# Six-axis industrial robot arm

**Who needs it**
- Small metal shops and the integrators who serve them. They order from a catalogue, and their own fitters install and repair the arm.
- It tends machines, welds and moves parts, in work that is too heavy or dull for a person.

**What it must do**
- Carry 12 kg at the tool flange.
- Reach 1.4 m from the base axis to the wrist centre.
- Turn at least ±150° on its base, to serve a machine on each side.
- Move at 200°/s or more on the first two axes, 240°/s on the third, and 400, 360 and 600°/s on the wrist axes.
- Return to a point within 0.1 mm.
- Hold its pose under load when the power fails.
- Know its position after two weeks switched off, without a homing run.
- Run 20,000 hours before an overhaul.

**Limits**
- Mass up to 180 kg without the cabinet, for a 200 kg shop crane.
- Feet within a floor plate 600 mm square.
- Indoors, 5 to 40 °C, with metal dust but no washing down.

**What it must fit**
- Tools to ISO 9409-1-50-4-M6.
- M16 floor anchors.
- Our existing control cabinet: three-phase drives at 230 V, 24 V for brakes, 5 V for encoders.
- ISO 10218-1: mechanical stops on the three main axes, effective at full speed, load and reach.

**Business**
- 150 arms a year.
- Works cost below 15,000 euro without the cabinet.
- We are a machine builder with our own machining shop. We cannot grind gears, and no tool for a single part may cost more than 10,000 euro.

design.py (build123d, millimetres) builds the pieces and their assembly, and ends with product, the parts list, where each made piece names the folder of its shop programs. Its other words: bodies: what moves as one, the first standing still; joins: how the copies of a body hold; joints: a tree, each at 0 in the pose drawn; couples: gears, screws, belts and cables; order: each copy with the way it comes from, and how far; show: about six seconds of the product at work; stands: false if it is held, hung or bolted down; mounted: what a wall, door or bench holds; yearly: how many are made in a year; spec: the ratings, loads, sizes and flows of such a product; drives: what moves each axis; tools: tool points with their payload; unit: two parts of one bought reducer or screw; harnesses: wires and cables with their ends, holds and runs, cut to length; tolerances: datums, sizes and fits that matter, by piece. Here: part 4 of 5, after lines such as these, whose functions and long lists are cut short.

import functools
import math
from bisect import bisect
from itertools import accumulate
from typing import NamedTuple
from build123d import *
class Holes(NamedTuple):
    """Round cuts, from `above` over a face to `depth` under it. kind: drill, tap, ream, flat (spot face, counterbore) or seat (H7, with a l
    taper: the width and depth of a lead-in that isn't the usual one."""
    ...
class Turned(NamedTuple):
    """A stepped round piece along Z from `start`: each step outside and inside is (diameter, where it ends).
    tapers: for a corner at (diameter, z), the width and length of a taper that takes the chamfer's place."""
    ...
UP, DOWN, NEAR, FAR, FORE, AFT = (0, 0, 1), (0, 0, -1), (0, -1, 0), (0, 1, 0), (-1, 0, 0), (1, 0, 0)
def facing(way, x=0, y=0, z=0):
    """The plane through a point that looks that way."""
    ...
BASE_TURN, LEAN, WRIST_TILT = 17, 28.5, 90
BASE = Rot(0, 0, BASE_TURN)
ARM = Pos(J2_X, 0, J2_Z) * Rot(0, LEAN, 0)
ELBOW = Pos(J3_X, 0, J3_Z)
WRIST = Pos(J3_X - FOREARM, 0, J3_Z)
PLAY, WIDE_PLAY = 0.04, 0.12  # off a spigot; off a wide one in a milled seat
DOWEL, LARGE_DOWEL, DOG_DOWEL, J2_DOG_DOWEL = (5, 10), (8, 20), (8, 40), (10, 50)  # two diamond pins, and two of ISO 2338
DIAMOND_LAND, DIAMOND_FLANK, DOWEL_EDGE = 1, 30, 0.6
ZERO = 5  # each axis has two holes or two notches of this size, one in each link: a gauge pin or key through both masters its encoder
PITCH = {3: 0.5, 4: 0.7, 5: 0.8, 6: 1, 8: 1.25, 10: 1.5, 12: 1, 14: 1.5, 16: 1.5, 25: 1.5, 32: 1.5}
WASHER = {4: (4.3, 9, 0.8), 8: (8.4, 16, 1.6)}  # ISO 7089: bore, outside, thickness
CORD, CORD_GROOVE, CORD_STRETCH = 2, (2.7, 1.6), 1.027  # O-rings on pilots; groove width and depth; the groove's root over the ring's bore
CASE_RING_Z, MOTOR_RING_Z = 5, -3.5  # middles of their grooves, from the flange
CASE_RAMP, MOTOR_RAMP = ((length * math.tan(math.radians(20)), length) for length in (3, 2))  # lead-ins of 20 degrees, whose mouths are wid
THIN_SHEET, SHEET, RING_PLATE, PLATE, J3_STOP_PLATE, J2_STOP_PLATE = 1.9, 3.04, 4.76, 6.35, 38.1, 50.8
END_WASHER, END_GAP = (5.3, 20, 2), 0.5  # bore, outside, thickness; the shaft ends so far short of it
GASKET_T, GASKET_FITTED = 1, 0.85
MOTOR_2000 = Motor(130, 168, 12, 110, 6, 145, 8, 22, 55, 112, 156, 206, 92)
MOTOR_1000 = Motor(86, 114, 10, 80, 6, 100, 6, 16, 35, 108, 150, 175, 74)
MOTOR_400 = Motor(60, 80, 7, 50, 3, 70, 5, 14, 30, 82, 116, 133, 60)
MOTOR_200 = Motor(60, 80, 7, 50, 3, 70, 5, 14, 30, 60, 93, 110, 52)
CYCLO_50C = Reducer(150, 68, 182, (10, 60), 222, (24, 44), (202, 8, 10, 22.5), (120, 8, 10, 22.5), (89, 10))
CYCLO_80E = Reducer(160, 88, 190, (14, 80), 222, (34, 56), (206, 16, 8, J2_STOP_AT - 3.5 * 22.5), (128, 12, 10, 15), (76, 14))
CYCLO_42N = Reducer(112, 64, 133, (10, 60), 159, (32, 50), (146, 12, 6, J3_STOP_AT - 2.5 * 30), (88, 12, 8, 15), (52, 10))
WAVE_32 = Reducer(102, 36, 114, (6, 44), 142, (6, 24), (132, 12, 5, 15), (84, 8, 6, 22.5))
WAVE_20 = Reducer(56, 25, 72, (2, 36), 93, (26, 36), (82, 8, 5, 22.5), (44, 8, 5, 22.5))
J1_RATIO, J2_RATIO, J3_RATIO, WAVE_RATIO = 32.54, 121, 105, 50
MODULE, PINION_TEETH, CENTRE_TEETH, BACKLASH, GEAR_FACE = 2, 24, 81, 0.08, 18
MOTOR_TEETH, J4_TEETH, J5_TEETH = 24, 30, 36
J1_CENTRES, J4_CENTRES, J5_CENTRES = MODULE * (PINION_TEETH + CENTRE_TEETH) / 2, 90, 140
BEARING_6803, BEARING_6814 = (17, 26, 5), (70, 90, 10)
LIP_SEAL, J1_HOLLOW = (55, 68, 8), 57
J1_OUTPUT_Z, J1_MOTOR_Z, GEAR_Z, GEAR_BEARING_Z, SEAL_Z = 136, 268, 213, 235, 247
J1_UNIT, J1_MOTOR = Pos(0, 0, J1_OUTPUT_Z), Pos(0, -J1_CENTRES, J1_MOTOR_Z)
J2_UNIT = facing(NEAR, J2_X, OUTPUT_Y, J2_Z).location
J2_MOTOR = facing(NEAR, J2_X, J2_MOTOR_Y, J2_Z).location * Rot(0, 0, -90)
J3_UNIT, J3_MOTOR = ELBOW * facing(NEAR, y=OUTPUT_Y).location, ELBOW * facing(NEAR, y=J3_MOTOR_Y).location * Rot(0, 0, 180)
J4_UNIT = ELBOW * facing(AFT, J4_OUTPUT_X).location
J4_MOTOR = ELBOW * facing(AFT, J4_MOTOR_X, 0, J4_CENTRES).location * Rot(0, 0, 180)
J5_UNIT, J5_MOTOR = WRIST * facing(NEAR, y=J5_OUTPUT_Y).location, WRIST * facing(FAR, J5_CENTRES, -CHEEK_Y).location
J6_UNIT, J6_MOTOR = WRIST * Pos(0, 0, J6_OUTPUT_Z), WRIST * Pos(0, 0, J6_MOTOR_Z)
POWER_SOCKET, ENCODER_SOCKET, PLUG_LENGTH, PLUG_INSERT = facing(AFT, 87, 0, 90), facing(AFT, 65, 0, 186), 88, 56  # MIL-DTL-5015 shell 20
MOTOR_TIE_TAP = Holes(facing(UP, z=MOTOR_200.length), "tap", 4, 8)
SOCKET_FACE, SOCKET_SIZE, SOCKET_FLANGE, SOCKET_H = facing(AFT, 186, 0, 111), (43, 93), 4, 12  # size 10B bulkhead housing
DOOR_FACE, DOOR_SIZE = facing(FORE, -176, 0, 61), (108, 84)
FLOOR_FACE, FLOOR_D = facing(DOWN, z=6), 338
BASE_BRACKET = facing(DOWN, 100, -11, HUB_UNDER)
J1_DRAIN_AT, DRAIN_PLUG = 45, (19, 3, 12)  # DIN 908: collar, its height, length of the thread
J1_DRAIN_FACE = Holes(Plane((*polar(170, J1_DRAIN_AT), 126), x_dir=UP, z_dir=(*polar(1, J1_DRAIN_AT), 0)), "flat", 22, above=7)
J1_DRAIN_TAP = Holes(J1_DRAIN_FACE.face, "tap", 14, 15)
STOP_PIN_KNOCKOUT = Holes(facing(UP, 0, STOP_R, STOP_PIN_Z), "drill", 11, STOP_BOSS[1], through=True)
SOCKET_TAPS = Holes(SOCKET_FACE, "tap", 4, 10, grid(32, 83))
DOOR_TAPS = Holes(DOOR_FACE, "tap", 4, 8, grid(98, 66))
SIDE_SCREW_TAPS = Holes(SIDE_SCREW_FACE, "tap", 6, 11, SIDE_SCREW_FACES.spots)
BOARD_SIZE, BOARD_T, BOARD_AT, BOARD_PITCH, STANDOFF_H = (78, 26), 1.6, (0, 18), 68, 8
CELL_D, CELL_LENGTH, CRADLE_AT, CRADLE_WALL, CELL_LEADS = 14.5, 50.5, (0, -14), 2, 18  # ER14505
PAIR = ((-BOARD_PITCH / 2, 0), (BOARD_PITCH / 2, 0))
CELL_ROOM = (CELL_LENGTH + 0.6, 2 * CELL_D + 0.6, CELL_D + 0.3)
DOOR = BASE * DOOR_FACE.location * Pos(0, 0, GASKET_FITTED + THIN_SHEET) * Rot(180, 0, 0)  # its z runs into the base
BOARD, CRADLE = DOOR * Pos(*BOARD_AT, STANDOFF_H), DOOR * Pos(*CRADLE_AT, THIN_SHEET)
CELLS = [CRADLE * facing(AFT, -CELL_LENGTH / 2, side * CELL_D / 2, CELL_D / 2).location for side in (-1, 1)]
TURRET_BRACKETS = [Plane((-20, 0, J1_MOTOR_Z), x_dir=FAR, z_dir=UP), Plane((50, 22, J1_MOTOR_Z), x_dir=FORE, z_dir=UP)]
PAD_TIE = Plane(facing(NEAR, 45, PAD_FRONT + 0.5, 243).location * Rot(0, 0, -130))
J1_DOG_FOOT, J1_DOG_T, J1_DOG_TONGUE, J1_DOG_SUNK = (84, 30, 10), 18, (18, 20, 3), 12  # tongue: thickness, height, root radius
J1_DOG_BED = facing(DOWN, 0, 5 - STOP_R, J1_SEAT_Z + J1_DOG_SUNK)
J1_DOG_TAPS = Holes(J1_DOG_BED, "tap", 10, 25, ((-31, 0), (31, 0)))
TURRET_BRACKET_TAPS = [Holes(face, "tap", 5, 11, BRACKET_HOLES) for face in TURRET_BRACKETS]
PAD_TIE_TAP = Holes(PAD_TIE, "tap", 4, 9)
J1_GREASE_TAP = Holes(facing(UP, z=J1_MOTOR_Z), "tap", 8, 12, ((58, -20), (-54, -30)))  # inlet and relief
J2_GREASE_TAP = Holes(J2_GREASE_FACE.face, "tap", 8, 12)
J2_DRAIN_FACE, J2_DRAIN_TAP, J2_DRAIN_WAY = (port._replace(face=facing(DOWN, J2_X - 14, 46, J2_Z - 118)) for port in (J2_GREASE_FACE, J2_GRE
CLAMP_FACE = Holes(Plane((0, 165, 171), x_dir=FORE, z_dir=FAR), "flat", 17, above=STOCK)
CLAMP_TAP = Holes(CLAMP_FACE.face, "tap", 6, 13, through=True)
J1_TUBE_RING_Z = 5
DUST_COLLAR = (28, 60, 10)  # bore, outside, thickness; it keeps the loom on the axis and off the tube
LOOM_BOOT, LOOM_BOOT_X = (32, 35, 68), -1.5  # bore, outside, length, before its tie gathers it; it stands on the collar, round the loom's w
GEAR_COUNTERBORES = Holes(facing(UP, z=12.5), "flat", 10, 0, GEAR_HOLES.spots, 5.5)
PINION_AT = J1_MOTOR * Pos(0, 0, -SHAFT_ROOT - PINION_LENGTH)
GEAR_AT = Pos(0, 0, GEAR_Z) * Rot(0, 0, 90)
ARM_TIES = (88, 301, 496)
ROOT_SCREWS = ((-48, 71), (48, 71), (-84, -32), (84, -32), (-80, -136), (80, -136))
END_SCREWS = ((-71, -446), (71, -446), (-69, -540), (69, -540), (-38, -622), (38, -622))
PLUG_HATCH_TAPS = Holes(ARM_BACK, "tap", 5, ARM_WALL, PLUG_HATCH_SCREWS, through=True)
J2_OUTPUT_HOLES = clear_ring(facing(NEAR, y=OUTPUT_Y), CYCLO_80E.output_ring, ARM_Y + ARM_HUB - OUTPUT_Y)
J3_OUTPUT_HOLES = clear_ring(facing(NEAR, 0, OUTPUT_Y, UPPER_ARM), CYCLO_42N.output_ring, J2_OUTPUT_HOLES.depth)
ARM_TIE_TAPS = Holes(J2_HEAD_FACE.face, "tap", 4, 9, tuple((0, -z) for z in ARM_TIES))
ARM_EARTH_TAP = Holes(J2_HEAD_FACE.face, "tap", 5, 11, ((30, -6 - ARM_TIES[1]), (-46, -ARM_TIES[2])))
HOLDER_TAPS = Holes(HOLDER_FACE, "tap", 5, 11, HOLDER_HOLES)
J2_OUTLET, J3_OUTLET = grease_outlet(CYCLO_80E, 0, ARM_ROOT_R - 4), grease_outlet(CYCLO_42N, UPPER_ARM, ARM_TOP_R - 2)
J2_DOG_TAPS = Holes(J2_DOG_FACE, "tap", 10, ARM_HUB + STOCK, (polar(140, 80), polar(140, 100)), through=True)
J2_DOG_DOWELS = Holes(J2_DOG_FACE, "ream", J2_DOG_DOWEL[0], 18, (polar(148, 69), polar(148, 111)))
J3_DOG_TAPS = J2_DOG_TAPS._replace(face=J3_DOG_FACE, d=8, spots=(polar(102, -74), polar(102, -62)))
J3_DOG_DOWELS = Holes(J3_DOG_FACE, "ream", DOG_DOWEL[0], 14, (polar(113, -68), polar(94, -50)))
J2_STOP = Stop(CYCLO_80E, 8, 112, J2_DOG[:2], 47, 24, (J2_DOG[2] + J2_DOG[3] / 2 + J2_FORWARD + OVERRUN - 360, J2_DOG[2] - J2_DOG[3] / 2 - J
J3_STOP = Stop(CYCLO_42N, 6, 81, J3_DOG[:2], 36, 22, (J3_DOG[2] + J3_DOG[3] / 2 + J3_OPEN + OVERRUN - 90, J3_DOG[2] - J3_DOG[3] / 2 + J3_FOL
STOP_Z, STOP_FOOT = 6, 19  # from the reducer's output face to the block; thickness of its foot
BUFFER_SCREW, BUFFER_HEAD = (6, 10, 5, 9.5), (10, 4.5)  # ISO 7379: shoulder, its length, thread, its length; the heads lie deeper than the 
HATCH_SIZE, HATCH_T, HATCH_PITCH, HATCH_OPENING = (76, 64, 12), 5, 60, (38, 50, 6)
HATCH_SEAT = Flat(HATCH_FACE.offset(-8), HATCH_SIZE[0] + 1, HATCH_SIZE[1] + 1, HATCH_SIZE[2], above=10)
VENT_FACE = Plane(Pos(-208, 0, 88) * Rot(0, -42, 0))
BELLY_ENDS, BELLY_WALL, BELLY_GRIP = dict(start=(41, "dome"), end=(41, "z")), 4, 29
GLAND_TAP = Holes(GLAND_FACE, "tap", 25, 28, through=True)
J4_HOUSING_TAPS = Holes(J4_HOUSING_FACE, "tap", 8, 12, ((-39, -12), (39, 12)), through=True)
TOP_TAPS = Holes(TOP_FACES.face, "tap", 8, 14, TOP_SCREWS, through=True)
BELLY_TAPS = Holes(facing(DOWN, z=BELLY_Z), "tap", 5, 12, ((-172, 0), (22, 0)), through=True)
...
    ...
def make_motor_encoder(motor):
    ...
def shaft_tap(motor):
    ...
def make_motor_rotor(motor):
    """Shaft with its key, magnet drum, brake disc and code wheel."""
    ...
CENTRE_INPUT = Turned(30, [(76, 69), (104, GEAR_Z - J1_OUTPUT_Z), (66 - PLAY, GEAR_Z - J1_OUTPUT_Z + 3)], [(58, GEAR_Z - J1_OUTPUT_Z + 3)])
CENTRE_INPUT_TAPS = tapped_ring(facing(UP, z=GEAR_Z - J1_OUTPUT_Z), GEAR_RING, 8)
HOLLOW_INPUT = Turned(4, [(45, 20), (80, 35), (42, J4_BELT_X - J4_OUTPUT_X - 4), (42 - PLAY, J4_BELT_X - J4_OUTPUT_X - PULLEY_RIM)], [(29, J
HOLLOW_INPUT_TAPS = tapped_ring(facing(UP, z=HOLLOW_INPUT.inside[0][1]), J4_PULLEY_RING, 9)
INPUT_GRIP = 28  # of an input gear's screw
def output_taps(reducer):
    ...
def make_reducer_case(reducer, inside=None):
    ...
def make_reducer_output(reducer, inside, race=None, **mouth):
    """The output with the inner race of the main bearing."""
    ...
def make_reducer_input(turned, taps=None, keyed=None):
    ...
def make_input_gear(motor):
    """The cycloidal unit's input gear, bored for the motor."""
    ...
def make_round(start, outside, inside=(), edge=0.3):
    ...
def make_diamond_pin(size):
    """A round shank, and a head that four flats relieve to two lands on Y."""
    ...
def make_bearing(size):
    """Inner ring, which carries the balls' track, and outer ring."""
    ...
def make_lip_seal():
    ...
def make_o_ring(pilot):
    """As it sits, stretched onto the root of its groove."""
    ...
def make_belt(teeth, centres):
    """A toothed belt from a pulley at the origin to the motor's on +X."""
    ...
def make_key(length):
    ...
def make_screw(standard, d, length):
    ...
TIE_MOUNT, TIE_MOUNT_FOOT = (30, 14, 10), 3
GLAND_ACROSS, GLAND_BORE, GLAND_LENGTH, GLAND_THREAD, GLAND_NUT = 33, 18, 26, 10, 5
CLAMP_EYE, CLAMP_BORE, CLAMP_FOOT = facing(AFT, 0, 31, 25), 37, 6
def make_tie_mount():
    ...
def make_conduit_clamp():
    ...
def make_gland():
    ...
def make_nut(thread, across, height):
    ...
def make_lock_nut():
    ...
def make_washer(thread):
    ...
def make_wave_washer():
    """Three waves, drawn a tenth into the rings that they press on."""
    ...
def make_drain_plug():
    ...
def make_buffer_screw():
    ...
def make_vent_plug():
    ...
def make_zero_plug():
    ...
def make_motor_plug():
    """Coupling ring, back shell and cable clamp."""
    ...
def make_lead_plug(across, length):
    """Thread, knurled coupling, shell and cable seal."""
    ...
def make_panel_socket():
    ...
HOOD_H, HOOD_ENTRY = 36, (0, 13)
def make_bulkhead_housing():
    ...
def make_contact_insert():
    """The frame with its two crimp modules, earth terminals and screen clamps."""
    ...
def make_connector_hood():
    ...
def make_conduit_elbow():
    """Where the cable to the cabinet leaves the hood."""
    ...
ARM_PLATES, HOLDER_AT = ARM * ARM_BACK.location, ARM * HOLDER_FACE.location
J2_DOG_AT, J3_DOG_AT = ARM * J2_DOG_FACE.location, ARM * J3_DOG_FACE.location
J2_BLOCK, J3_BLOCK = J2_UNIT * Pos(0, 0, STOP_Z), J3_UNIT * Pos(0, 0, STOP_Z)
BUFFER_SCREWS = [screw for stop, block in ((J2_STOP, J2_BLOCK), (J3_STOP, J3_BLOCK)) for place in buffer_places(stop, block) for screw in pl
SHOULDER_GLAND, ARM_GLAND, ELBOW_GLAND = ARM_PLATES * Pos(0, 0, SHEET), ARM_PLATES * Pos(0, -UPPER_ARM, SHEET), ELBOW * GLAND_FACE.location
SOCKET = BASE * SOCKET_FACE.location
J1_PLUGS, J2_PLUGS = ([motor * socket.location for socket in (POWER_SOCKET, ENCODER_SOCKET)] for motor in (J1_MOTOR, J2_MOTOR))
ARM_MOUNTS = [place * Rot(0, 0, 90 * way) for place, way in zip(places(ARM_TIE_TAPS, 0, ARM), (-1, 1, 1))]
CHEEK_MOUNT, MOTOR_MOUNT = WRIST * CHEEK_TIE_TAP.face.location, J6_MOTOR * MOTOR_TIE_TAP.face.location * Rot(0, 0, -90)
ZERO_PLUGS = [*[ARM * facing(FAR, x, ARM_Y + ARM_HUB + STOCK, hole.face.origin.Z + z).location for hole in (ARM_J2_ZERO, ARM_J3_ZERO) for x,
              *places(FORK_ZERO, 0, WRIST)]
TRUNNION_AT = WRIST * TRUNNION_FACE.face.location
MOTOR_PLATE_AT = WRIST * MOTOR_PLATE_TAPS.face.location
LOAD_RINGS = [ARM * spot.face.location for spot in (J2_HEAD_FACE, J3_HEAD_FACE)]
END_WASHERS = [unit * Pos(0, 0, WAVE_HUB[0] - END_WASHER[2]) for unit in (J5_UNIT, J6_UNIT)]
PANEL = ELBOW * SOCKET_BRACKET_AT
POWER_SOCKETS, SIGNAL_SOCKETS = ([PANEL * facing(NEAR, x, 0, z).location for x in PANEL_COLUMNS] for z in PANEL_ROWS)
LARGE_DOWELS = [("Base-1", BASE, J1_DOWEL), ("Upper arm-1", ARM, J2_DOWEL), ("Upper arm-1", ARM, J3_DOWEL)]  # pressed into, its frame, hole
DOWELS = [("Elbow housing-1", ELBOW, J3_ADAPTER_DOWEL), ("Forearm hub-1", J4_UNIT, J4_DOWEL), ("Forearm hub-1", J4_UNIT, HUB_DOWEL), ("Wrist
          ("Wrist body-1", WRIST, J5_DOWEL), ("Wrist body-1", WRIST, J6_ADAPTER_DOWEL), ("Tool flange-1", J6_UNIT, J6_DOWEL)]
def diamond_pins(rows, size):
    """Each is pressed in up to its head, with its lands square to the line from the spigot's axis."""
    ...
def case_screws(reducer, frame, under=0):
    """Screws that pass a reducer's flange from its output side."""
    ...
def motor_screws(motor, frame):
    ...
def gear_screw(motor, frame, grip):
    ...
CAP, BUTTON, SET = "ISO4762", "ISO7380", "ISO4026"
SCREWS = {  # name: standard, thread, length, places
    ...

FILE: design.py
    "Connector screw": (CAP, 4, 12, places(SOCKET_TAPS, SOCKET_FLANGE, BASE)),
    "Door screw": (BUTTON, 4, 8, places(DOOR_TAPS, GASKET_FITTED + THIN_SHEET, BASE)),
    "Base side screw": (BUTTON, 6, 8, places(SIDE_SCREW_TAPS, 0, BASE)),
    "Board screw": (CAP, 3, 6, [BOARD * Pos(x, y, BOARD_T) for x, y in PAIR]),
    "Cradle screw": (BUTTON, 3, 25, [CRADLE * facing(DOWN, x, y, -THIN_SHEET).location for x, y in PAIR]),
    "J1 case screw": (CAP, 10, 40, case_screws(CYCLO_50C, J1_UNIT)),
    "J1 dog screw": (CAP, 10, 30, places(J1_DOG_TAPS, J1_DOG_T - 10)),
    "Centre gear screw": (CAP, 5, 20, places(GEAR_COUNTERBORES, 0, GEAR_AT)),
    "J1 motor screw": (CAP, 8, 30, motor_screws(MOTOR_2000, J1_MOTOR)),

    "Pinion screw": (CAP, 6, 16, gear_screw(MOTOR_2000, J1_MOTOR, 3)),
    "Turret bracket screw": (CAP, 5, 12, [place for taps in TURRET_BRACKET_TAPS for place in places(taps, SHEET)]),
    "Turret tie screw": (BUTTON, 4, 10, places(PAD_TIE_TAP, TIE_MOUNT_FOOT)),
    "Conduit clamp screw": (CAP, 6, 16, places(CLAMP_TAP, CLAMP_FOOT)),
    "Grease plug": (CAP, 8, 10, places(J1_GREASE_TAP) + places(J2_GREASE_TAP) + places(J2_DRAIN_TAP)),
    "Outlet plug": (BUTTON, 8, 10, places(J2_OUTLET[-1], 0, ARM) + places(J3_OUTLET[-1], 0, ARM)),
    "J2 case screw": (CAP, 8, 40, case_screws(CYCLO_80E, J2_UNIT)[J2_STOP.screws:]),
    "J2 stop screw": (CAP, 8, 60, case_screws(CYCLO_80E, J2_UNIT, STOP_FOOT)[:J2_STOP.screws]),
    "J2 motor screw": (CAP, 8, 30, motor_screws(MOTOR_2000, J2_MOTOR)),
    "J2 gear screw": (CAP, 6, 40, gear_screw(MOTOR_2000, J2_MOTOR, INPUT_GRIP)),
    "J2 output screw": (CAP, 10, 40, [p * Rot(180, 0, 0) for p in places(J2_OUTPUT_HOLES, -J2_OUTPUT_HOLES.depth - RING_PLATE, ARM)]),
    "J3 output screw": (CAP, 8, 40, [p * Rot(180, 0, 0) for p in places(J3_OUTPUT_HOLES, -J3_OUTPUT_HOLES.depth - RING_PLATE, ARM)]),
    "J2 dog screw": (CAP, 10, 65, places(J2_DOG_TAPS, J2_STOP_PLATE - 10, ARM)),
    "J3 dog screw": (CAP, 8, 50, places(J3_DOG_TAPS, J3_STOP_PLATE - 8, ARM)),
    "Gland plate screw": (BUTTON, 5, 12, [ARM_PLATES * Pos(x, y, SHEET) for x, y in ROOT_SCREWS + END_SCREWS]),
    "Plug hatch screw": (BUTTON, 5, 12, places(PLUG_HATCH_TAPS, SHEET, ARM)),
    "Holder screw": (BUTTON, 5, 10, places(HOLDER_TAPS, THIN_SHEET, ARM)),
    "Arm tie screw": (BUTTON, 4, 10, places(ARM_TIE_TAPS, TIE_MOUNT_FOOT, ARM)),
    "Arm earth screw": (CAP, 5, 8, places(ARM_EARTH_TAP, 0, ARM)),
    "J3 case screw": (CAP, 6, 50, case_screws(CYCLO_42N, J3_UNIT)[J3_STOP.screws:]),
    "J3 stop screw": (CAP, 6, 70, case_screws(CYCLO_42N, J3_UNIT, STOP_FOOT)[:J3_STOP.screws]),
    "J3 adapter screw": (CAP, 4, 20, places(J3_HOLDING_HEADS, 0, J3_UNIT)),
    "J3 motor screw": (CAP, 6, 20, motor_screws(MOTOR_1000, J3_MOTOR)),
    "J3 gear screw": (CAP, 6, 40, gear_screw(MOTOR_1000, J3_MOTOR, INPUT_GRIP)),
    "J3 grease plug": (BUTTON, 6, 8, [J3_UNIT * spot.face.location for spot in J3_PORT_FACES]),
    "J4 case screw": (CAP, 5, 30, case_screws(WAVE_32, J4_UNIT)),
    "J4 pulley screw": (CAP, 3, 20, places(J4_PULLEY_HOLES, 0, J4_PULLEY_AT)),
    "J4 motor screw": (CAP, 5, 16, motor_screws(MOTOR_400, J4_MOTOR)),
    "J4 housing screw": (CAP, 8, 30, places(J4_HOUSING_TAPS, HOUSING_T + WASHER[8][2], ELBOW)),
    "J4 shaft set screw": (SET, 5, 6, places(J4_SHAFT_TAPS, -0.5, J4_MOTOR)),
    "Pulley set screw": (SET, 5, 6, [places(PULLEY_TAP, -PLAY / 4, pulley)[0] for pulley in MOTOR_PULLEYS]),
    "Load mount screw": (CAP, 8, 12, places(TOP_TAPS, 0, ELBOW)),
    "Hatch screw": (CAP, 4, 12, places(HATCH_TAPS, HATCH_T, ELBOW)),
    "Guard screw": (BUTTON, 4, 12, places(GUARD_TAPS, GUARD_FOOT[2], ELBOW)),
    "Socket bracket screw": (BUTTON, 4, 12, places(SOCKET_BRACKET_TAPS, THIN_SHEET, ELBOW)),
    "Belly screw": (CAP, 5, 40, places(BELLY_TAPS, BELLY_GRIP, ELBOW)),
    "Belly plug": (CAP, 5, 8, places(BELLY_PLUG_TAP, 0, ELBOW)),
    "Elbow earth screw": (CAP, 4, 8, places(ELBOW_EARTH_TAPS, 0, ELBOW)),
    "Hub screw": (CAP, 6, 20, places(HUB_COUNTERBORES, 0, J4_UNIT)),
    "Forearm screw": (CAP, 5, 16, places(ROOT_SCALLOPS, 0, J4_UNIT)),
    "Hose mount screw": (CAP, 6, 10, places(MOUNT_TAPS, 0, J4_UNIT) + places(FORK_MOUNT_TAP, 0, WRIST)),
    "Spigot screw": (CAP, 6, 50, places(NECK_TAPS, NECK_GRIP, WRIST)),
    "Neck screw": (CAP, 5, 16, [WRIST * spot.face.location for spot in NECK_SPOTS]),
    "Fork earth screw": (CAP, 4, 8, places(FORK_EARTH_TAPS, 0, WRIST)),
    "Fork plug": (BUTTON, 6, 8, [WRIST * spot.face.location for spot in DRAIN_FACES]),
    "J5 case screw": (CAP, 5, 25, places(J5_CAP_COUNTERBORES, 0, J5_UNIT)),
    "J5 motor screw": (CAP, 5, 12, motor_screws(MOTOR_200, J5_MOTOR)),
    "Motor plate screw": (CAP, 4, 20, places(MOTOR_PLATE_TAPS, PLATE + WASHER[4][2], WRIST)),
    "Cheek tie screw": (BUTTON, 4, 10, places(CHEEK_TIE_TAP, TIE_MOUNT_FOOT, WRIST)),
    "J5 pulley screw": (BUTTON, 3, 6, places(J5_PULLEY_HOLES, 0, J5_PULLEY_AT)),
    "Generator screw": (BUTTON, 5, 12, [place * Rot(180, 0, 0) for place in END_WASHERS]),
    "Near cover screw": (CAP, 3, 20, places(COVER_COUNTERBORES, 0, COVERS[0])),
    "Far cover screw": (CAP, 3, 20, places(COVER_COUNTERBORES, 0, COVERS[1])),
    "Front cover screw": (CAP, 3, 30, [place for cover in COVERS for place in places(FRONT_COUNTERBORE, 0, cover)]),
    "J5 output screw": (CAP, 5, 12, [p * Rot(180, 0, 0) for p in places(J5_OUTPUT_HOLES, -6, WRIST)]),
    "Trunnion screw": (CAP, 4, 30, places(TRUNNION_HOLES, 0, TRUNNION_AT)),
    "Wrist plug": (BUTTON, 4, 8, places(WRIST_PLUG_TAP, 0, WRIST)),
    "J6 motor screw": (CAP, 5, 16, motor_screws(MOTOR_200, J6_MOTOR)),
    "Motor tie screw": (BUTTON, 4, 10, places(MOTOR_TIE_TAP, TIE_MOUNT_FOOT, J6_MOTOR)),
    "J6 case screw": (CAP, 5, 35, case_screws(WAVE_20, J6_UNIT)),
    "Tool flange screw": (CAP, 5, 20, places(TOOL_COUNTERBORES, 0, J6_UNIT)),
}


def screws(name):
    *size, where = SCREWS[name]
    return [place * make_screw(*size) for place in where]


if __name__ == "__main__":
    stator, brake, encoder, rotor = ({m: make(m) for m in (MOTOR_2000, MOTOR_1000, MOTOR_400, MOTOR_200)}
                                     for make in (make_motor_stator, make_motor_brake, make_motor_encoder, make_motor_rotor))
    wave_case = make_reducer_case(WAVE_20, [(WAVE_20.output + 0.06, 6), (WAVE_20.output + 4.1, 14), (WAVE_20.output + 0.06, 27), (WAVE_BORE, 36)])
    wave_output = make_reducer_output(WAVE_20, [(0, WAVE_HUB[0] - 6), (24, WAVE_HUB[0] - 1.5), (46.1, WAVE_20.length)], (6, 14))
    wave_generator = make_reducer_input(Turned(WAVE_HUB[0], [(46, 26), (25, WAVE_HUB[1])], [(14, WAVE_HUB[1])]), keyed=(14, *WAVE_HUB))
    small_inner, small_outer = make_bearing(BEARING_6803)
    large_inner, large_outer = make_bearing(BEARING_6814)
    small_bearings = [J4_MOTOR * Pos(0, 0, J4_BEARINGS_Z + k * BEARING_6803[2]) for k in (0, 1)] + [J5_UNIT * Pos(0, 0, z) for z in J5_BEARINGS_Z]
    large_bearings = [Pos(0, 0, GEAR_BEARING_Z), WRIST * facing(FAR, y=J5_BEARING_Y).location]
    bracket, motor_pulley, cover, gasket = make_cable_bracket(), make_motor_pulley(), make_wrist_cover(), make_cover_gasket()
    plug, tie_mount, gland, key, motor_ring_2000 = make_motor_plug(), make_tie_mount(), make_gland(), make_key(KEY_LENGTH), make_o_ring(MOTOR_2000.pilot)
    j2_buffer, j3_buffer, buffer_screw = make_j2_stop_buffer(), make_j3_stop_buffer(), make_buffer_screw()
    power_plug, signal_plug, panel_socket, socket_nut = make_lead_plug(*POWER_PLUG), make_lead_plug(*SIGNAL_PLUG), make_panel_socket(), make_nut(PANEL_SOCKET[0], *PANEL_HEXAGON)
    dowel, large_dowel = make_diamond_pin(DOWEL), make_diamond_pin(LARGE_DOWEL)
    dog_dowel, j2_dog_dowel = (make_round(0, [size], edge=DOWEL_EDGE) for size in (DOG_DOWEL, J2_DOG_DOWEL))
    standoff = make_round(0, [(4.2, STANDOFF_H)], [(3, STANDOFF_H)], 0)
    cell, end_washer = make_round(0, [(CELL_D, CELL_LENGTH)]), make_round(0, [END_WASHER[1:]], [END_WASHER[::2]])
    large_washer, small_washer, zero_plug = make_washer(8), make_washer(4), make_zero_plug()
    nut, gland_nut = make_lock_nut(), make_nut(GLAND_TAP.d, GLAND_ACROSS, GLAND_NUT)

    assembly = Compound(children=[
        BASE * make_base(),  # Base-1
        BASE * FLOOR_FACE.location * make_floor_cover(),  # Floor cover-1
        BASE * J1_DRAIN_FACE.face.location * make_drain_plug(),  # J1 drain plug-1
        BASE * DOOR_FACE.location * make_door_gasket(),  # Door gasket-1
        DOOR * make_battery_door(),  # Battery door-1
        *[DOOR * Pos(*BOARD_AT) * Pos(x, y) * standoff for x, y in PAIR],  # Standoff
        BOARD * make_battery_board(),  # Battery board-1
        CRADLE * make_cell_cradle(),  # Cell cradle-1
        *[CRADLE * Pos(x, y, CELL_ROOM[2] + CRADLE_WALL) * nut for x, y in PAIR],  # Cradle nut
        *[place * cell for place in CELLS],  # Backup cell
        SOCKET * make_bulkhead_housing(),  # Base connector-1
        SOCKET * make_contact_insert(),  # Contact insert-1
        SOCKET * Pos(0, 0, SOCKET_H) * make_connector_hood(),  # Connector hood-1
        SOCKET * Pos(*HOOD_ENTRY, SOCKET_H + HOOD_H) * make_conduit_elbow(),  # Conduit elbow-1
        *[place * bracket for place in (BASE * BASE_BRACKET.location, *[face.location for face in TURRET_BRACKETS])],  # Cable bracket
        BASE * STOP_PIN_KNOCKOUT.face.location * make_j1_stop_pin(),  # J1 stop pin-1
        J1_DOG_BED.location * make_j1_stop_dog(),  # J1 stop dog-1
        *[place * large_dowel for place in diamond_pins(LARGE_DOWELS, LARGE_DOWEL)],  # Large dowel
        *[place * dowel for place in diamond_pins(DOWELS, DOWEL)],  # Dowel
        J1_UNIT * make_j1_cable_tube(),  # J1 cable tube-1
        J1_UNIT * Pos(0, 0, J1_TUBE_RING_Z) * make_o_ring(J1_HOLLOW),  # J1 tube O-ring-1
        BASE * J1_UNIT * make_reducer_output(CYCLO_50C, [(J1_HOLLOW, 29.9), (76.2, CYCLO_50C.length)], tapers={(J1_HOLLOW, 0): MOTOR_RAMP}),  # J1 reducer output-1
        J1_UNIT * make_reducer_case(CYCLO_50C),  # J1 reducer case-1
        J1_UNIT * Rot(GEAR_AT.orientation) * make_reducer_input(CENTRE_INPUT, CENTRE_INPUT_TAPS),  # J1 reducer input-1
        J1_UNIT * Pos(0, 0, CYCLO_50C.flange[1] + CASE_RING_Z) * make_o_ring(CYCLO_50C.pilot),  # J1 case O-ring-1
        Location() * make_turret(),  # Turret-1
        CLAMP_FACE.face.location * make_conduit_clamp(),  # Conduit clamp-1
        Pos(0, 0, SEAL_Z) * make_lip_seal(),  # J1 lip seal-1
        Pos(0, 0, J1_MOTOR_Z - DUST_COLLAR[2]) * make_dust_collar(),  # Dust collar-1
        Pos(LOOM_BOOT_X, 0, J1_MOTOR_Z) * make_round(0, [LOOM_BOOT[1:]], [LOOM_BOOT[::2]], 0),  # Loom boot-1
        *[place * large_inner for place in large_bearings],  # Large bearing inner ring
        *[place * large_outer for place in large_bearings],  # Large bearing outer ring
        GEAR_AT * make_centre_gear(),  # Centre gear-1
        PINION_AT * make_j1_pinion(),  # J1 pinion-1
        PINION_AT * make_round(-3, [(30, 0)], [(6.4, 0)]),  # Pinion washer-1
        *[place * stator[MOTOR_2000] for place in (J1_MOTOR, J2_MOTOR)],  # Main motor stator
        *[place * brake[MOTOR_2000] for place in (J1_MOTOR, J2_MOTOR)],  # Main motor brake
        *[place * encoder[MOTOR_2000] for place in (J1_MOTOR, J2_MOTOR)],  # Main motor encoder
        *[place * rotor[MOTOR_2000] for place in (J1_MOTOR, J2_MOTOR)],  # Main motor rotor
        *[place * Pos(0, 0, MOTOR_RING_Z) * motor_ring_2000 for place in (J1_MOTOR, J2_MOTOR)],  # Main motor O-ring
        *[place * plug for place in J1_PLUGS + J2_PLUGS],  # Motor plug
        J2_UNIT * make_reducer_case(CYCLO_80E),  # J2 reducer case-1
        J2_UNIT * Rot(0, 0, -LEAN) * make_reducer_output(CYCLO_80E, [(0, 28), (24.4, 58), (36, CYCLO_80E.length)]),  # J2 reducer output-1
        J2_MOTOR * make_input_gear(MOTOR_2000),  # J2 reducer input-1
        J2_UNIT * Pos(0, 0, CYCLO_80E.flange[1] + CASE_RING_Z) * make_o_ring(CYCLO_80E.pilot),  # J2 case O-ring-1
        J2_BLOCK * make_j2_stop_block(),  # J2 stop block-1
        *[place * j2_buffer for place in buffer_places(J2_STOP, J2_BLOCK)],  # J2 stop buffer
        ARM * make_upper_arm(),  # Upper arm-1
        LOAD_RINGS[0] * make_j2_load_ring(),  # J2 load ring-1
        LOAD_RINGS[1] * make_j3_load_ring(),  # J3 load ring-1
        J2_DOG_AT * make_j2_stop_dog(),  # J2 stop dog-1
        *[place * j2_dog_dowel for place in places(J2_DOG_DOWELS, -J2_DOG_DOWELS.depth, ARM)],  # J2 dog dowel
        *[place * dog_dowel for place in places(J3_DOG_DOWELS, -J3_DOG_DOWELS.depth, ARM)],  # Dog dowel
        J3_DOG_AT * make_j3_stop_dog(),  # J3 stop dog-1
        ARM_PLATES * make_shoulder_gland_plate(),  # Shoulder gland plate-1
        ARM_PLATES * make_elbow_gland_plate(),  # Elbow gland plate-1
        ARM_PLATES * make_plug_hatch(),  # Plug hatch-1
        HOLDER_AT * make_plug_holder(),  # Plug holder-1
        *[place * gland for place in (SHOULDER_GLAND, ARM_GLAND, ELBOW_GLAND)],  # Cable gland
        *[place * Pos(0, 0, -SHEET - GLAND_NUT) * gland_nut for place in (SHOULDER_GLAND, ARM_GLAND)],  # Gland nut
        *[place * tie_mount for place in (*ARM_MOUNTS, CHEEK_MOUNT, PAD_TIE.location, MOTOR_MOUNT)],  # Tie mount
        J3_UNIT * Rot(0, 0, -LEAN) * make_reducer_output(CYCLO_42N, [(0, 9), (18.4, 38), (30, CYCLO_42N.length)]),  # J3 reducer output-1
        J3_UNIT * make_reducer_case(CYCLO_42N),  # J3 reducer case-1
        J3_MOTOR * make_input_gear(MOTOR_1000),  # J3 reducer input-1
        J3_UNIT * Pos(0, 0, CYCLO_42N.flange[1] + CASE_RING_Z) * make_o_ring(CYCLO_42N.pilot),  # J3 case O-ring-1
        J3_UNIT * make_j3_motor_adapter(),  # J3 motor adapter-1
        J3_BLOCK * make_j3_stop_block(),  # J3 stop block-1
        *[place * j3_buffer for place in buffer_places(J3_STOP, J3_BLOCK)],  # J3 stop buffer
        *[place * buffer_screw for place in BUFFER_SCREWS],  # Buffer screw
        J3_MOTOR * stator[MOTOR_1000],  # J3 motor stator-1
        J3_MOTOR * brake[MOTOR_1000],  # J3 motor brake-1
        J3_MOTOR * encoder[MOTOR_1000],  # J3 motor encoder-1
        J3_MOTOR * rotor[MOTOR_1000],  # J3 motor rotor-1
        J3_MOTOR * Pos(0, 0, MOTOR_RING_Z) * make_o_ring(MOTOR_1000.pilot),  # J3 motor O-ring-1
        ELBOW * make_elbow_housing(),  # Elbow housing-1
        ELBOW * HATCH_SEAT.face.location * make_belt_hatch(),  # Belt hatch-1
        ELBOW * make_belly_cover(),  # Belly cover-1
        ELBOW * make_j3_edge_trim(),  # J3 edge trim-1
        ELBOW * make_j4_edge_trim(),  # J4 edge trim-1
        ELBOW * VENT_FACE.location * make_vent_plug(),  # Vent plug-1
        *[place * zero_plug for place in ZERO_PLUGS],  # Zero plug
        J4_MOTOR * stator[MOTOR_400],  # J4 motor stator-1
        J4_MOTOR * brake[MOTOR_400],  # J4 motor brake-1
        J4_MOTOR * encoder[MOTOR_400],  # J4 motor encoder-1
        J4_MOTOR * rotor[MOTOR_400],  # J4 motor rotor-1
        PANEL * make_socket_bracket(),  # Socket bracket-1
        *[place * panel_socket for place in POWER_SOCKETS],  # Power socket
        *[place * panel_socket for place in SIGNAL_SOCKETS],  # Signal socket
        *[place * Pos(0, 0, -THIN_SHEET - PANEL_HEXAGON[1]) * socket_nut for place in POWER_SOCKETS + SIGNAL_SOCKETS],  # Socket nut
        *[place * Pos(0, 0, PANEL_SOCKET[2]) * power_plug for place in POWER_SOCKETS],  # Power plug
        *[place * Pos(0, 0, PANEL_SOCKET[2]) * signal_plug for place in SIGNAL_SOCKETS],  # Signal plug
        J4_MOTOR * make_j4_drive_housing(),  # J4 drive housing-1
        *[place * large_washer for place in places(J4_HOUSING_TAPS, HOUSING_T, ELBOW)],  # J4 housing washer
        ELBOW * GUARD_FACE.location * make_belt_guard(),  # Belt guard-1
        J4_MOTOR * make_j4_drive_shaft(),  # J4 drive shaft-1
        *[place * small_inner for place in small_bearings],  # Small bearing inner ring
        *[place * small_outer for place in small_bearings],  # Small bearing outer ring
        *[place * key for place in places(J4_KEYSEAT, 0, J4_MOTOR) + places(J5_KEYSEAT, 0, J5_UNIT)],  # Key
        *[place * motor_pulley for place in MOTOR_PULLEYS],  # Motor pulley
        J4_PULLEY_AT * make_j4_pulley(),  # J4 pulley-1
        J4_PULLEY_AT * Rot(0, 0, 90) * make_belt(J4_TEETH, J4_CENTRES),  # J4 belt-1
        J4_UNIT * make_reducer_case(WAVE_32, [(WAVE_32.output + 0.06, 10), (WAVE_32.output + 4.1, 22), (WAVE_32.output + 0.06, 37), (42.1, 44)]),  # J4 reducer case-1
        J4_UNIT * make_reducer_output(WAVE_32, [(29, 3.9), (45.1, 16), (80.2, WAVE_32.length)], (10, 22)),  # J4 reducer output-1

        J4_UNIT * make_reducer_input(HOLLOW_INPUT, HOLLOW_INPUT_TAPS),  # J4 reducer input-1
        J4_UNIT * make_forearm_hub(),  # Forearm hub-1
        J4_UNIT * make_j4_cable_tube(),  # J4 cable tube-1
        J4_UNIT * make_forearm_tube(),  # Forearm tube-1
        WRIST * make_wrist_fork(),  # Wrist fork-1
        *[WRIST * face.location * gasket for face in (NEAR_CHEEK, FAR_CHEEK)],  # Cover gasket
        *[place * cover for place in COVERS],  # Wrist cover
        MOTOR_PLATE_AT * make_j5_motor_plate(),  # J5 motor plate-1
        *[place * small_washer for place in places(MOTOR_PLATE_TAPS, PLATE, WRIST)],  # Motor plate washer
        *[place * stator[MOTOR_200] for place in (J5_MOTOR, J6_MOTOR)],  # Wrist motor stator
        *[place * brake[MOTOR_200] for place in (J5_MOTOR, J6_MOTOR)],  # Wrist motor brake
        *[place * encoder[MOTOR_200] for place in (J5_MOTOR, J6_MOTOR)],  # Wrist motor encoder
        *[place * rotor[MOTOR_200] for place in (J5_MOTOR, J6_MOTOR)],  # Wrist motor rotor
        J5_PULLEY_AT * make_j5_pulley(),  # J5 pulley-1
        *[place * end_washer for place in END_WASHERS],  # End washer
        J5_PULLEY_AT * make_belt(J5_TEETH, J5_CENTRES),  # J5 belt-1
        J5_UNIT * make_j5_input_shaft(),  # J5 input shaft-1
        J5_UNIT * make_j5_bearing_cap(),  # J5 bearing cap-1
        J5_UNIT * make_j5_inner_spacer(),  # J5 inner spacer-1
        J5_UNIT * make_j5_outer_spacer(),  # J5 outer spacer-1
        J5_UNIT * Pos(0, 0, J5_WASHER_Z) * make_wave_washer(),  # Wave washer-1
        J5_UNIT * make_round(WAVE_HUB[1], [(20, J5_BEARINGS_Z[0])], [(14, J5_BEARINGS_Z[0])]),  # Shim ring-1
        *[place * wave_case for place in (J5_UNIT, J6_UNIT)],  # Wrist reducer case
        *[place * wave_output for place in (J5_UNIT, J6_UNIT)],  # Wrist reducer output
        *[place * wave_generator for place in (J5_UNIT, J6_UNIT)],  # Wrist reducer input
        WRIST * make_wrist_body(),  # Wrist body-1
        TRUNNION_AT * make_trunnion(),  # Trunnion-1
        J6_UNIT * make_j6_motor_adapter(),  # J6 motor adapter-1
        J6_UNIT * make_j6_spacer(),  # J6 spacer-1
        J6_UNIT * make_tool_flange(),  # Tool flange-1
        *screws("Floor cover screw"),  # Floor cover screw
        *screws("J1 output screw"),  # J1 output screw
        *screws("Base bracket screw"),  # Base bracket screw
        *screws("Earth screw"),  # Earth screw
        *screws("Connector screw"),  # Connector screw
        *screws("Door screw"),  # Door screw
        *screws("Base side screw"),  # Base side screw
        *screws("Board screw"),  # Board screw
        *screws("Cradle screw"),  # Cradle screw
        *screws("J1 case screw"),  # J1 case screw
        *screws("J1 dog screw"),  # J1 dog screw
        *screws("Centre gear screw"),  # Centre gear screw
        *screws("J1 motor screw"),  # J1 motor screw
        *screws("Pinion screw"),  # Pinion screw
        *screws("Turret bracket screw"),  # Turret bracket screw
        *screws("Conduit clamp screw"),  # Conduit clamp screw
        *screws("Turret tie screw"),  # Turret tie screw
        *screws("Grease plug"),  # Grease plug
        *screws("Outlet plug"),  # Outlet plug
        *screws("J2 case screw"),  # J2 case screw
        *screws("J2 stop screw"),  # J2 stop screw
        *screws("J2 motor screw"),  # J2 motor screw
        *screws("J2 gear screw"),  # J2 gear screw
        *screws("J2 output screw"),  # J2 output screw
        *screws("J3 output screw"),  # J3 output screw
        *screws("J2 dog screw"),  # J2 dog screw
        *screws("J3 dog screw"),  # J3 dog screw
        *screws("Gland plate screw"),  # Gland plate screw
        *screws("Plug hatch screw"),  # Plug hatch screw
        *screws("Holder screw"),  # Holder screw
        *screws("Arm tie screw"),  # Arm tie screw
        *screws("Arm earth screw"),  # Arm earth screw
        *screws("J3 case screw"),  # J3 case screw
        *screws("J3 stop screw"),  # J3 stop screw
        *screws("J3 adapter screw"),  # J3 adapter screw
        *screws("J3 motor screw"),  # J3 motor screw
        *screws("J3 gear screw"),  # J3 gear screw
        *screws("J3 grease plug"),  # J3 grease plug
        *screws("J4 case screw"),  # J4 case screw
        *screws("J4 pulley screw"),  # J4 pulley screw
        *screws("J4 motor screw"),  # J4 motor screw
        *screws("J4 housing screw"),  # J4 housing screw
        *screws("J4 shaft set screw"),  # J4 shaft set screw
        *screws("Pulley set screw"),  # Pulley set screw
        *screws("Load mount screw"),  # Load mount screw
        *screws("Hatch screw"),  # Hatch screw
        *screws("Guard screw"),  # Guard screw
        *screws("Socket bracket screw"),  # Socket bracket screw
        *screws("Belly screw"),  # Belly screw
        *screws("Belly plug"),  # Belly plug
        *screws("Elbow earth screw"),  # Elbow earth screw
        *screws("Hub screw"),  # Hub screw
        *screws("Forearm screw"),  # Forearm screw
        *screws("Hose mount screw"),  # Hose mount screw
        *screws("Spigot screw"),  # Spigot screw
        *screws("Neck screw"),  # Neck screw
        *screws("Fork earth screw"),  # Fork earth screw
        *screws("Fork plug"),  # Fork plug
        *screws("J5 case screw"),  # J5 case screw
        *screws("J5 motor screw"),  # J5 motor screw
        *screws("Motor plate screw"),  # Motor plate screw
        *screws("Cheek tie screw"),  # Cheek tie screw
        *screws("J5 pulley screw"),  # J5 pulley screw
        *screws("Generator screw"),  # Generator screw
        *screws("Near cover screw"),  # Near cover screw
        *screws("Far cover screw"),  # Far cover screw
        *screws("Front cover screw"),  # Front cover screw
        *screws("J5 output screw"),  # J5 output screw
        *screws("Trunnion screw"),  # Trunnion screw
        *screws("Wrist plug"),  # Wrist plug
        *screws("J6 motor screw"),  # J6 motor screw
        *screws("Motor tie screw"),  # Motor tie screw
        *screws("J6 case screw"),  # J6 case screw
        *screws("Tool flange screw"),  # Tool flange screw
    ])


# ------------------------------------------------------------------ the product

YELLOW, BLACK, STEEL, ZINC, ANODISED = "#f5c400 paint", "black paint", "steel", "zinc steel", "aluminium"
CONNECTOR = "heavy-duty modular connector size 10B with hood and seals: 20 contacts 16 A 500 V, 36 contacts 4 A, earth terminals"
CAST, BAR = "aluminium A356", "aluminium 6061-T6"  # the foundry brings the links to T6 before they are machined
MADE = {
    "Base": ("ductile iron", BLACK), "Floor cover": ("steel DC01", BLACK), "Battery door": ("steel DC01", BLACK), "Battery board": ("FR4", "green plastic"),
    "Cell cradle": ("PETG", "black plastic"), "Cable bracket": ("steel DC01", ZINC), "J1 cable tube": ("steel C45", STEEL), "Turret": (CAST, YELLOW),
    "J2 stop block": ("structural steel S355", "blackened steel"), "J3 stop block": ("structural steel S355", "blackened steel"),
    "J2 stop dog": ("structural steel S355", "blackened steel"), "J3 stop dog": ("structural steel S355", "blackened steel"),
    "J2 stop buffer": ("TPU", "black rubber"), "J3 stop buffer": ("TPU", "black rubber"),  # polyurethane plate of 95 Shore A
    "J1 stop pin": ("alloy steel 42CrMo4", "blackened steel"), "J1 stop dog": ("alloy steel 42CrMo4", "blackened steel"), "J6 spacer": ("steel C45", STEEL),
    "J2 load ring": ("structural steel S355", "blackened steel"), "J3 load ring": ("structural steel S355", "blackened steel"),
    "Upper arm": (CAST, BLACK), "Shoulder gland plate": ("aluminium 5052-H32", BLACK),
    "Elbow gland plate": ("aluminium 5052-H32", BLACK), "J3 motor adapter": (BAR, BLACK), "Elbow housing": (CAST, YELLOW), "Belt hatch": ("ASA", YELLOW),
    "Belly cover": (CAST, BLACK), "J4 drive housing": (BAR, ANODISED), "J4 drive shaft": ("alloy steel 42CrMo4", STEEL), "Motor pulley": (BAR, ANODISED),
    "J4 pulley": (BAR, ANODISED), "J5 pulley": (BAR, ANODISED), "Forearm hub": (BAR, ANODISED), "J4 cable tube": (BAR, ANODISED),
    "Forearm tube": (CAST, BLACK), "Wrist fork": (CAST, BLACK), "Cover gasket": ("rubber NBR", "black rubber"), "Wrist cover": (CAST, YELLOW),
    "J5 motor plate": ("mild steel S235", ZINC), "J5 input shaft": ("alloy steel 42CrMo4", STEEL), "J5 bearing cap": (BAR, ANODISED), "Wrist body": (CAST, YELLOW),
    "Trunnion": ("alloy steel 42CrMo4", STEEL), "J6 motor adapter": (BAR, "dark grey anodised aluminium"), "Tool flange": ("alloy steel 42CrMo4", "nickel steel"),
    "Belt guard": ("ASA", "black plastic"), "Door gasket": ("rubber NBR", "black rubber"), "Dust collar": ("foam", "black rubber"),
    "Plug hatch": ("aluminium 5052-H32", BLACK), "Plug holder": ("steel DC01", ZINC), "Socket bracket": ("steel DC01", ZINC),
    "J5 inner spacer": ("steel C45", STEEL), "J5 outer spacer": ("steel C45", STEEL),
}


def thread(d, start, end, male=False):
    return {"male": male, "d": d, "pitch": PITCH[d], "from": [0, 0, start], "to": [0, 0, end]}


def threads_of(taps, male=False):
    return [{**thread(taps.d, 0, 0, male), "from": a.position, "to": b.position} for a, b in zip(places(taps), places(taps, -taps.depth))]


def bought(name, finish, grams, material="steel C45", **more):
    return {"bought": name, "finish": finish, "material": material, "grams": grams, **more}


def motor_pieces(name, motor, rating, holds, grams):
    unit = f"AC servo motor {motor.frame} frame, 230 V {rating}, with shaft seal, 24 V holding brake of {holds} N m and 17-bit multi-turn absolute encoder"
    shaft_end = threads_of(shaft_tap(motor))
    power, signal = (threads_of(Holes(face, "tap", 32, 12), True) * (motor is MOTOR_2000) for face in (POWER_SOCKET, ENCODER_SOCKET))
    lead_tie = threads_of(MOTOR_TIE_TAP) * (motor is MOTOR_200)
    return {f"{name} stator": bought(unit, BLACK, 0.55 * grams, threads=power), f"{name} brake": bought(unit, BLACK, 0.2 * grams),
            f"{name} encoder": bought(unit, "black plastic", 0.04 * grams, "aluminium A380", threads=signal + lead_tie), f"{name} rotor": bought(unit, STEEL, 0.21 * grams, threads=shaft_end)}


def m12_pieces(name, contacts, grams):
    (panel_thread, behind, front), (d, depth) = PANEL_SOCKET, M12_THREAD
    return {f"{name} plug": bought(f"M12 cable plug IP67, {contacts}", "dark grey paint", grams, "zinc", threads=[thread(d, 0, -depth, True)]),
            f"{name} socket": bought(f"M12 panel socket IP67 with crimped contacts, {contacts}", "nickel steel", 18, "zinc",
                                     threads=[thread(d, front, front - depth), thread(panel_thread, 0, -behind, True)])}


def reducer_pieces(name, reducer, unit, grams, input_taps=None):
    return {f"{name} case": bought(unit, "blackened steel", grams[0]), f"{name} output": bought(unit, STEEL, grams[1], threads=threads_of(output_taps(reducer))),
            f"{name} input": bought(unit, STEEL, grams[2], threads=threads_of(input_taps) if input_taps else [])}


def o_ring(pilot):
    return bought(f"O-ring {round((pilot - 2 * CORD_GROOVE[1]) / CORD_STRETCH)} x {CORD} NBR 70", "black rubber", round(pilot / 80, 1), "rubber NBR")


def sealing_screw(name):
    kind, d, length, _ = SCREWS[name]
    head = "socket" if kind == CAP else "button"
    return bought(f"{head} head sealing screw M{d} x {length} with NBR ring under the head", "blackened steel", round(d * d * (length + d) / 160, 1), threads=[thread(d, 0, -length, True)])


# Cap screws are class 12.9 and button heads 10.9. All but the earth screws are set with medium threadlocker, which also seals through holes.
PIECES = {
    **{name: {"folder": name.lower().replace(" ", "_"), "material": material, "finish": finish} for name, (material, finish) in MADE.items()},
    **{name: {"bought": f"{standard} M{d}x{length}", "finish": ZINC if "mount" in name or "side" in name else "blackened steel"} for name, (standard, d, length, _) in SCREWS.items()},
    **{name: sealing_screw(name) for name in ("Grease plug", "Outlet plug", "J3 grease plug", "Cradle screw")},
    **motor_pieces("Main motor", MOTOR_2000, "2 kW, 6.4 N m, to 5000 rpm", 12, 9800),
    **motor_pieces("J3 motor", MOTOR_1000, "1 kW, 3.2 N m, to 5000 rpm", 4, 4300),
    **motor_pieces("J4 motor", MOTOR_400, "400 W, 1.27 N m, to 6000 rpm", 1.3, 1700),
    **motor_pieces("Wrist motor", MOTOR_200, "200 W, 0.64 N m, to 6000 rpm", 1.3, 1300),
    **reducer_pieces("J1 reducer", CYCLO_50C, f"hollow cycloidal reducer size 50C, {J1_RATIO}:1, 490 N m, with main bearings and seal", (5600, 8200, 800), CENTRE_INPUT_TAPS),
    # The J1 gears run at 11 m/s. They come with the reducer, ground after hardening; the shop has no gear grinder.
    **{name: bought(f"{part} of the size 50C unit, module {MODULE}, {teeth} teeth, case hardened 60 HRC, flanks ground to ISO 1328 grade 5", STEEL, grams, "case-hardening steel 16MnCr5")
       for name, part, teeth, grams in (("Centre gear", "centre gear", CENTRE_TEETH, 2615), ("J1 pinion", "input gear", PINION_TEETH, 350))},
    **reducer_pieces("J2 reducer", CYCLO_80E, f"cycloidal reducer size 80E, {J2_RATIO}:1, 784 N m, with main bearings and seal", (4900, 7900, 300)),
    **reducer_pieces("J3 reducer", CYCLO_42N, f"cycloidal reducer size 42N, {J3_RATIO}:1, 412 N m, with main bearings and seal", (2700, 3450, 150)),
    **reducer_pieces("J4 reducer", WAVE_32, f"sealed hollow strain wave reducer size 32, {WAVE_RATIO}:1, 76 N m, with crossed roller bearing for 580 N m", (1150, 1400, 600), HOLLOW_INPUT_TAPS),
    **reducer_pieces("Wrist reducer", WAVE_20, f"strain wave reducer size 20, {WAVE_RATIO}:1, 33 N m, with crossed roller bearing and seal", (560, 310, 110)),
    **{f"Small bearing {part} ring": bought("ball bearing 6803-2RS C3, 17 x 26 x 5", STEEL, 4, "bearing steel 100Cr6") for part in ("inner", "outer")},
    **{f"Large bearing {part} ring": bought("ball bearing 6814-2RS C3, 70 x 90 x 10", STEEL, 67, "bearing steel 100Cr6") for part in ("inner", "outer")},
    "J1 case O-ring": o_ring(CYCLO_50C.pilot), "J2 case O-ring": o_ring(CYCLO_80E.pilot), "J3 case O-ring": o_ring(CYCLO_42N.pilot),
    "Main motor O-ring": o_ring(MOTOR_2000.pilot), "J3 motor O-ring": o_ring(MOTOR_1000.pilot), "J1 tube O-ring": o_ring(J1_HOLLOW),
    "J1 lip seal": bought("shaft seal 55 x 68 x 8 FKM", "black rubber", 20, "rubber FKM"),
    "Loom boot": bought("soft rubber sleeve, 32 bore, 1.5 wall, 68 long", "black rubber", 13, "rubber EPDM"),
    "J4 belt": bought("toothed belt HTD 315-5M-9", "black rubber", 11, "rubber CR"),
    "J5 belt": bought("toothed belt HTD 430-5M-9", "black rubber", 15, "rubber CR"),
    "J3 edge trim": bought("rubber edge trim, 430 long", "black rubber", 20, "rubber EPDM"),
    "J4 edge trim": bought("rubber edge trim, 380 long", "black rubber", 18, "rubber EPDM"),
    "Vent plug": bought("push-in rubber vent plug for a 10 mm hole", "black rubber", 3, "rubber EPDM"),
    "Zero plug": bought(f"push-in rubber blanking plug for a {ZERO} mm hole", "black rubber", 0.4, "rubber EPDM"),
    "J1 drain plug": bought("screw plug DIN 908 M14 x 1.5 with NBR seal", "blackened steel", 19, threads=[thread(J1_DRAIN_TAP.d, 0, -DRAIN_PLUG[2], True)]),
    "Buffer screw": bought("shoulder screw ISO 7379, 6 x 10 with M5 thread", "blackened steel", 6, threads=[thread(BUFFER_SCREW[2], 0, -BUFFER_SCREW[3], True)]),
    "Key": bought("parallel key DIN 6885 A 5 x 5 x 8", STEEL, 1.4),
    "Wave washer": bought("wave spring washer 23 x 25.8 x 0.3 for a 26 mm bearing, 2.5 high when free, 25 N", STEEL, 0.3, "spring steel", flexible=True),
    "Shim ring": bought("shim ring DIN 988 14 x 20 x 2", STEEL, 2.5),
    "Pinion washer": bought("shaft end washer 6.4 x 30 x 3", STEEL, 16), "End washer": bought("shaft end washer 5.3 x 20 x 2", STEEL, 5),
    **{name: {"bought": f"ISO2338 {d}x{length}"} for name, (d, length) in (("Dog dowel", DOG_DOWEL), ("J2 dog dowel", J2_DOG_DOWEL))},
    **{name: bought(f"diamond locating pin {d} x {length}, hardened and ground, shank p6, head f7", STEEL, grams, "bearing steel 100Cr6")
       for name, (d, length), grams in (("Dowel", DOWEL, 1.2), ("Large dowel", LARGE_DOWEL, 6))},
    "Standoff": {"bought": f"STANDOFF M3x{STANDOFF_H}"}, "Cradle nut": {"bought": "ISO10511 M3"},
    "J4 housing washer": {"bought": "ISO7089 M8"}, "Motor plate washer": {"bought": "ISO7089 M4"},
    "Backup cell": bought("lithium cell ER14505 3.6 V with leads", "blue plastic", 19),
    "Base connector": bought(CONNECTOR, "#8e9298 paint", 100, "aluminium A380"), "Contact insert": bought(CONNECTOR, "grey plastic", 90, "PC V0"),
    "Connector hood": bought(CONNECTOR, "#8e9298 paint", 210, "aluminium A380",
                             threads=threads_of(Holes(facing(UP, *HOOD_ENTRY, HOOD_H), "tap", 32, 8))),
    "Conduit elbow": bought("90 degree conduit fitting M32", "black plastic", 60, "PA6", threads=[thread(32, 0, -8, True)]),
    "Cable gland": bought("cable gland M25 x 1.5 for 13 to 18 mm", "black plastic", 18, "PA6", threads=[thread(25, 0, -GLAND_THREAD, True)]),
    "Gland nut": bought("lock nut M25 x 1.5", "black plastic", 3, "PA6", threads=[thread(25, 0, GLAND_NUT)]),
    "Conduit clamp": bought("screw-on conduit clamp 37 mm", "black plastic", 14, "PA6"),
    "Tie mount": bought("screw-on cable tie mount", "black plastic", 3, "PA6"),
    "Motor plug": bought("circular plug MIL-DTL-5015 shell 20 with cable clamp", "dark grey paint", 85, BAR, threads=[thread(32, -10, 0)]),
    **m12_pieces("Power", "M-coded, 6 poles 8 A 630 V", 34), **m12_pieces("Signal", "A-coded, 8 poles 2 A, screened", 22),
    "Socket nut": bought("lock nut M16 x 1.5", "nickel steel", 3, "brass C360", threads=[thread(PANEL_SOCKET[0], 0, PANEL_HEXAGON[1])]),
}


def every(*names):
    """All copies of these screws."""
    return [f"{name}-{k + 1}" for name in names for k in range(len(SCREWS[name][3]))]


def motor_case(name, k=1):
    return [f"{name} {part}-{k}" for part in ("stator", "brake", "encoder")]


def whole_motor(name, k=1):
    return [*motor_case(name, k), f"{name} rotor-{k}"]


def whole_reducer(name, k=1):
    return [f"{name} {part}-{k}" for part in ("case", "output", "input")]


def bearing(size, k):
    return [f"{size} bearing {part} ring-{k}" for part in ("inner", "outer")]


def point(frame, x=0, y=0, z=0):
    return list((frame * Pos(x, y, z)).position)


def direction(frame, way=UP):
    return list((frame * Pos(way)).position - frame.position)


def put(copies, way=None, travel=80, **more):
    copies = [copies] if isinstance(copies, str) else copies
    return {"put": copies, **({"from": way, "travel": travel} if way else {}), **more}


def drive_in(name, *which):
    """The step that drives a set of screws, or some of them."""
    _, _, length, where = SCREWS[name]
    return put([f"{name}-{k}" for k in which] or every(name), direction(where[which[0] - 1 if which else 0]), length + 5)


def plug_in(copy, place):
    """The step that leads a motor's plug in through the belly opening and screws it onto its socket."""
    x, y, z = Vector(point(ELBOW, *PLUG_WAY)) - Vector(point(place, z=PANEL_SOCKET[2]))
    return put(copy, path=[[0, -M12_THREAD[1] - 1, 0], [x / 2, 0, z], [x / 2, 0, 0], [0, y, 0], [0, 0, -100]])


def group(name, *steps):
    return {"group": name, "steps": list(steps)}


def stop_group(name, buffers, their_screws):
    sides = [(f"{name} buffer-{k + 1}", their_screws[2 * k:2 * k + 2]) for k in (0, 1)]
    return group(name, put(f"{name} block-1"), *[put(copies, direction(place, FAR)) for place, side in zip(buffers, sides) for copies in side])


def hinge(name, on, moves, frame, axis, travel=None):
    return {"name": name, "type": "hinge", "on": on, "moves": moves, "at": point(frame), "axis": axis, **({"range": travel} if travel else {})}


HOUSING_WASHERS, PLATE_WASHERS = [f"J4 housing washer-{k}" for k in (1, 2)], [f"Motor plate washer-{k}" for k in (1, 2, 3, 4)]
ARM_TIE_MOUNTS = [f"Tie mount-{k + 1}" for k in range(len(ARM_TIES))]
DOG_DOWELS, SOCKET_NUTS = [f"{name}-{k}" for name in ("J2 dog dowel", "Dog dowel") for k in (1, 2)], [f"Socket nut-{k}" for k in (1, 2, 3, 4)]
ELBOW_PLUGS, ELBOW_SOCKETS = ([f"{name} {half}-{k}" for name in ("Power", "Signal") for k in (1, 2)] for half in ("plug", "socket"))
J2_BUFFER_SCREWS, J3_BUFFER_SCREWS = ([f"Buffer screw-{first + k}" for k in range(4)] for first in (1, 5))
BODIES = {
    "base": ["Base-1"],
    "turret": ["Turret-1", "J1 reducer case-1", "J1 case O-ring-1", "J1 lip seal-1", "Large bearing outer ring-1", "J1 stop dog-1", "Cable bracket-2", "Cable bracket-3",
               "Conduit clamp-1", "Tie mount-5", "Turret tie screw-1", "Dust collar-1", "Loom boot-1",
               *motor_case("Main motor", 1), *motor_case("Main motor", 2), "Main motor O-ring-1", "Main motor O-ring-2", *[f"Motor plug-{k}" for k in (1, 2, 3, 4)],
               "J2 reducer case-1", "J2 case O-ring-1", "J2 stop block-1", "J2 stop buffer-1", "J2 stop buffer-2", *J2_BUFFER_SCREWS,
               *every("J1 case screw", "J1 dog screw", "J1 motor screw", "Turret bracket screw", "Conduit clamp screw", "Grease plug", "J2 case screw", "J2 stop screw", "J2 motor screw")],
    "J1 input": ["J1 reducer input-1", "Centre gear-1", "Large bearing inner ring-1", *every("Centre gear screw")],
    "J1 rotor": ["Main motor rotor-1", "J1 pinion-1", "Pinion washer-1", "Pinion screw-1"],
    "J2 rotor": ["Main motor rotor-2", "J2 reducer input-1", "J2 gear screw-1"],
    "upper arm": ["Upper arm-1", "J2 reducer output-1", "J3 reducer output-1", "J2 stop dog-1", "J3 stop dog-1", *DOG_DOWELS, "Large dowel-2", "Large dowel-3", "J2 load ring-1",
                  "J3 load ring-1", "Shoulder gland plate-1", "Elbow gland plate-1", "Cable gland-1", "Gland nut-1", "Cable gland-2", "Gland nut-2", *ARM_TIE_MOUNTS,
                  *every("J2 output screw", "J3 output screw", "J2 dog screw", "J3 dog screw", "Gland plate screw", "Arm tie screw", "Arm earth screw", "Outlet plug"),
                  "Plug holder-1", "Plug hatch-1", "Zero plug-1", "Zero plug-2", *every("Holder screw", "Plug hatch screw")],
    "elbow": ["Elbow housing-1", "J3 reducer case-1", "J3 case O-ring-1", "J3 motor adapter-1", "J3 stop block-1", "J3 stop buffer-1", "J3 stop buffer-2", *motor_case("J3 motor"),
              "J3 motor O-ring-1", "Belt hatch-1", "Belly cover-1", "J3 edge trim-1", "J4 edge trim-1", "Vent plug-1", "Cable gland-3", *motor_case("J4 motor"),
              "J4 drive housing-1", "Small bearing outer ring-1", "Small bearing outer ring-2", "J4 belt-1", "J4 reducer case-1",
              "Belt guard-1", "Dowel-1", *J3_BUFFER_SCREWS, *HOUSING_WASHERS, "Socket bracket-1", *ELBOW_SOCKETS, *SOCKET_NUTS, *ELBOW_PLUGS,
              *every("J3 case screw", "J3 stop screw", "J3 motor screw", "J3 grease plug", "J4 case screw", "J4 motor screw", "J4 housing screw", "Load mount screw", "Hatch screw",
                     "Guard screw", "Belly screw", "J3 adapter screw", "Elbow earth screw", "Socket bracket screw", "Belly plug")],
    "J3 rotor": ["J3 motor rotor-1", "J3 reducer input-1", "J3 gear screw-1"],
    "J4 rotor": ["J4 motor rotor-1", "J4 drive shaft-1", "Small bearing inner ring-1", "Small bearing inner ring-2", "Key-1", "Motor pulley-1", "Pulley set screw-1",
                 *every("J4 shaft set screw")],
    "J4 input": ["J4 reducer input-1", "J4 pulley-1", *every("J4 pulley screw")],
    "forearm": ["Forearm tube-1", "J4 reducer output-1", "Forearm hub-1", "J4 cable tube-1", "Wrist fork-1", "Cover gasket-1", "Cover gasket-2", "Wrist cover-1", "Wrist cover-2",
                "J5 motor plate-1", *motor_case("Wrist motor", 1), "J5 belt-1", "J5 bearing cap-1", "Wrist reducer case-1", "Small bearing outer ring-3",
                "Small bearing outer ring-4", "J5 outer spacer-1", "Wave washer-1", "Large bearing outer ring-2", "Tie mount-4", "Dowel-2", "Dowel-3", "Dowel-4", "Zero plug-3", *PLATE_WASHERS,
                *every("Hub screw", "Forearm screw", "Hose mount screw", "Neck screw", "Fork plug", "J5 case screw", "J5 motor screw", "Motor plate screw", "Cheek tie screw",
                       "Near cover screw", "Far cover screw", "Front cover screw", "Spigot screw", "Fork earth screw")],
    "J5 rotor": ["Wrist motor rotor-1", "Motor pulley-2", "Pulley set screw-2"],
    "J5 input": ["J5 input shaft-1", "Wrist reducer input-1", "Key-2", "Small bearing inner ring-3", "Small bearing inner ring-4", "J5 inner spacer-1", "Shim ring-1", "J5 pulley-1",
                 *every("J5 pulley screw"), "End washer-1", "Generator screw-1"],
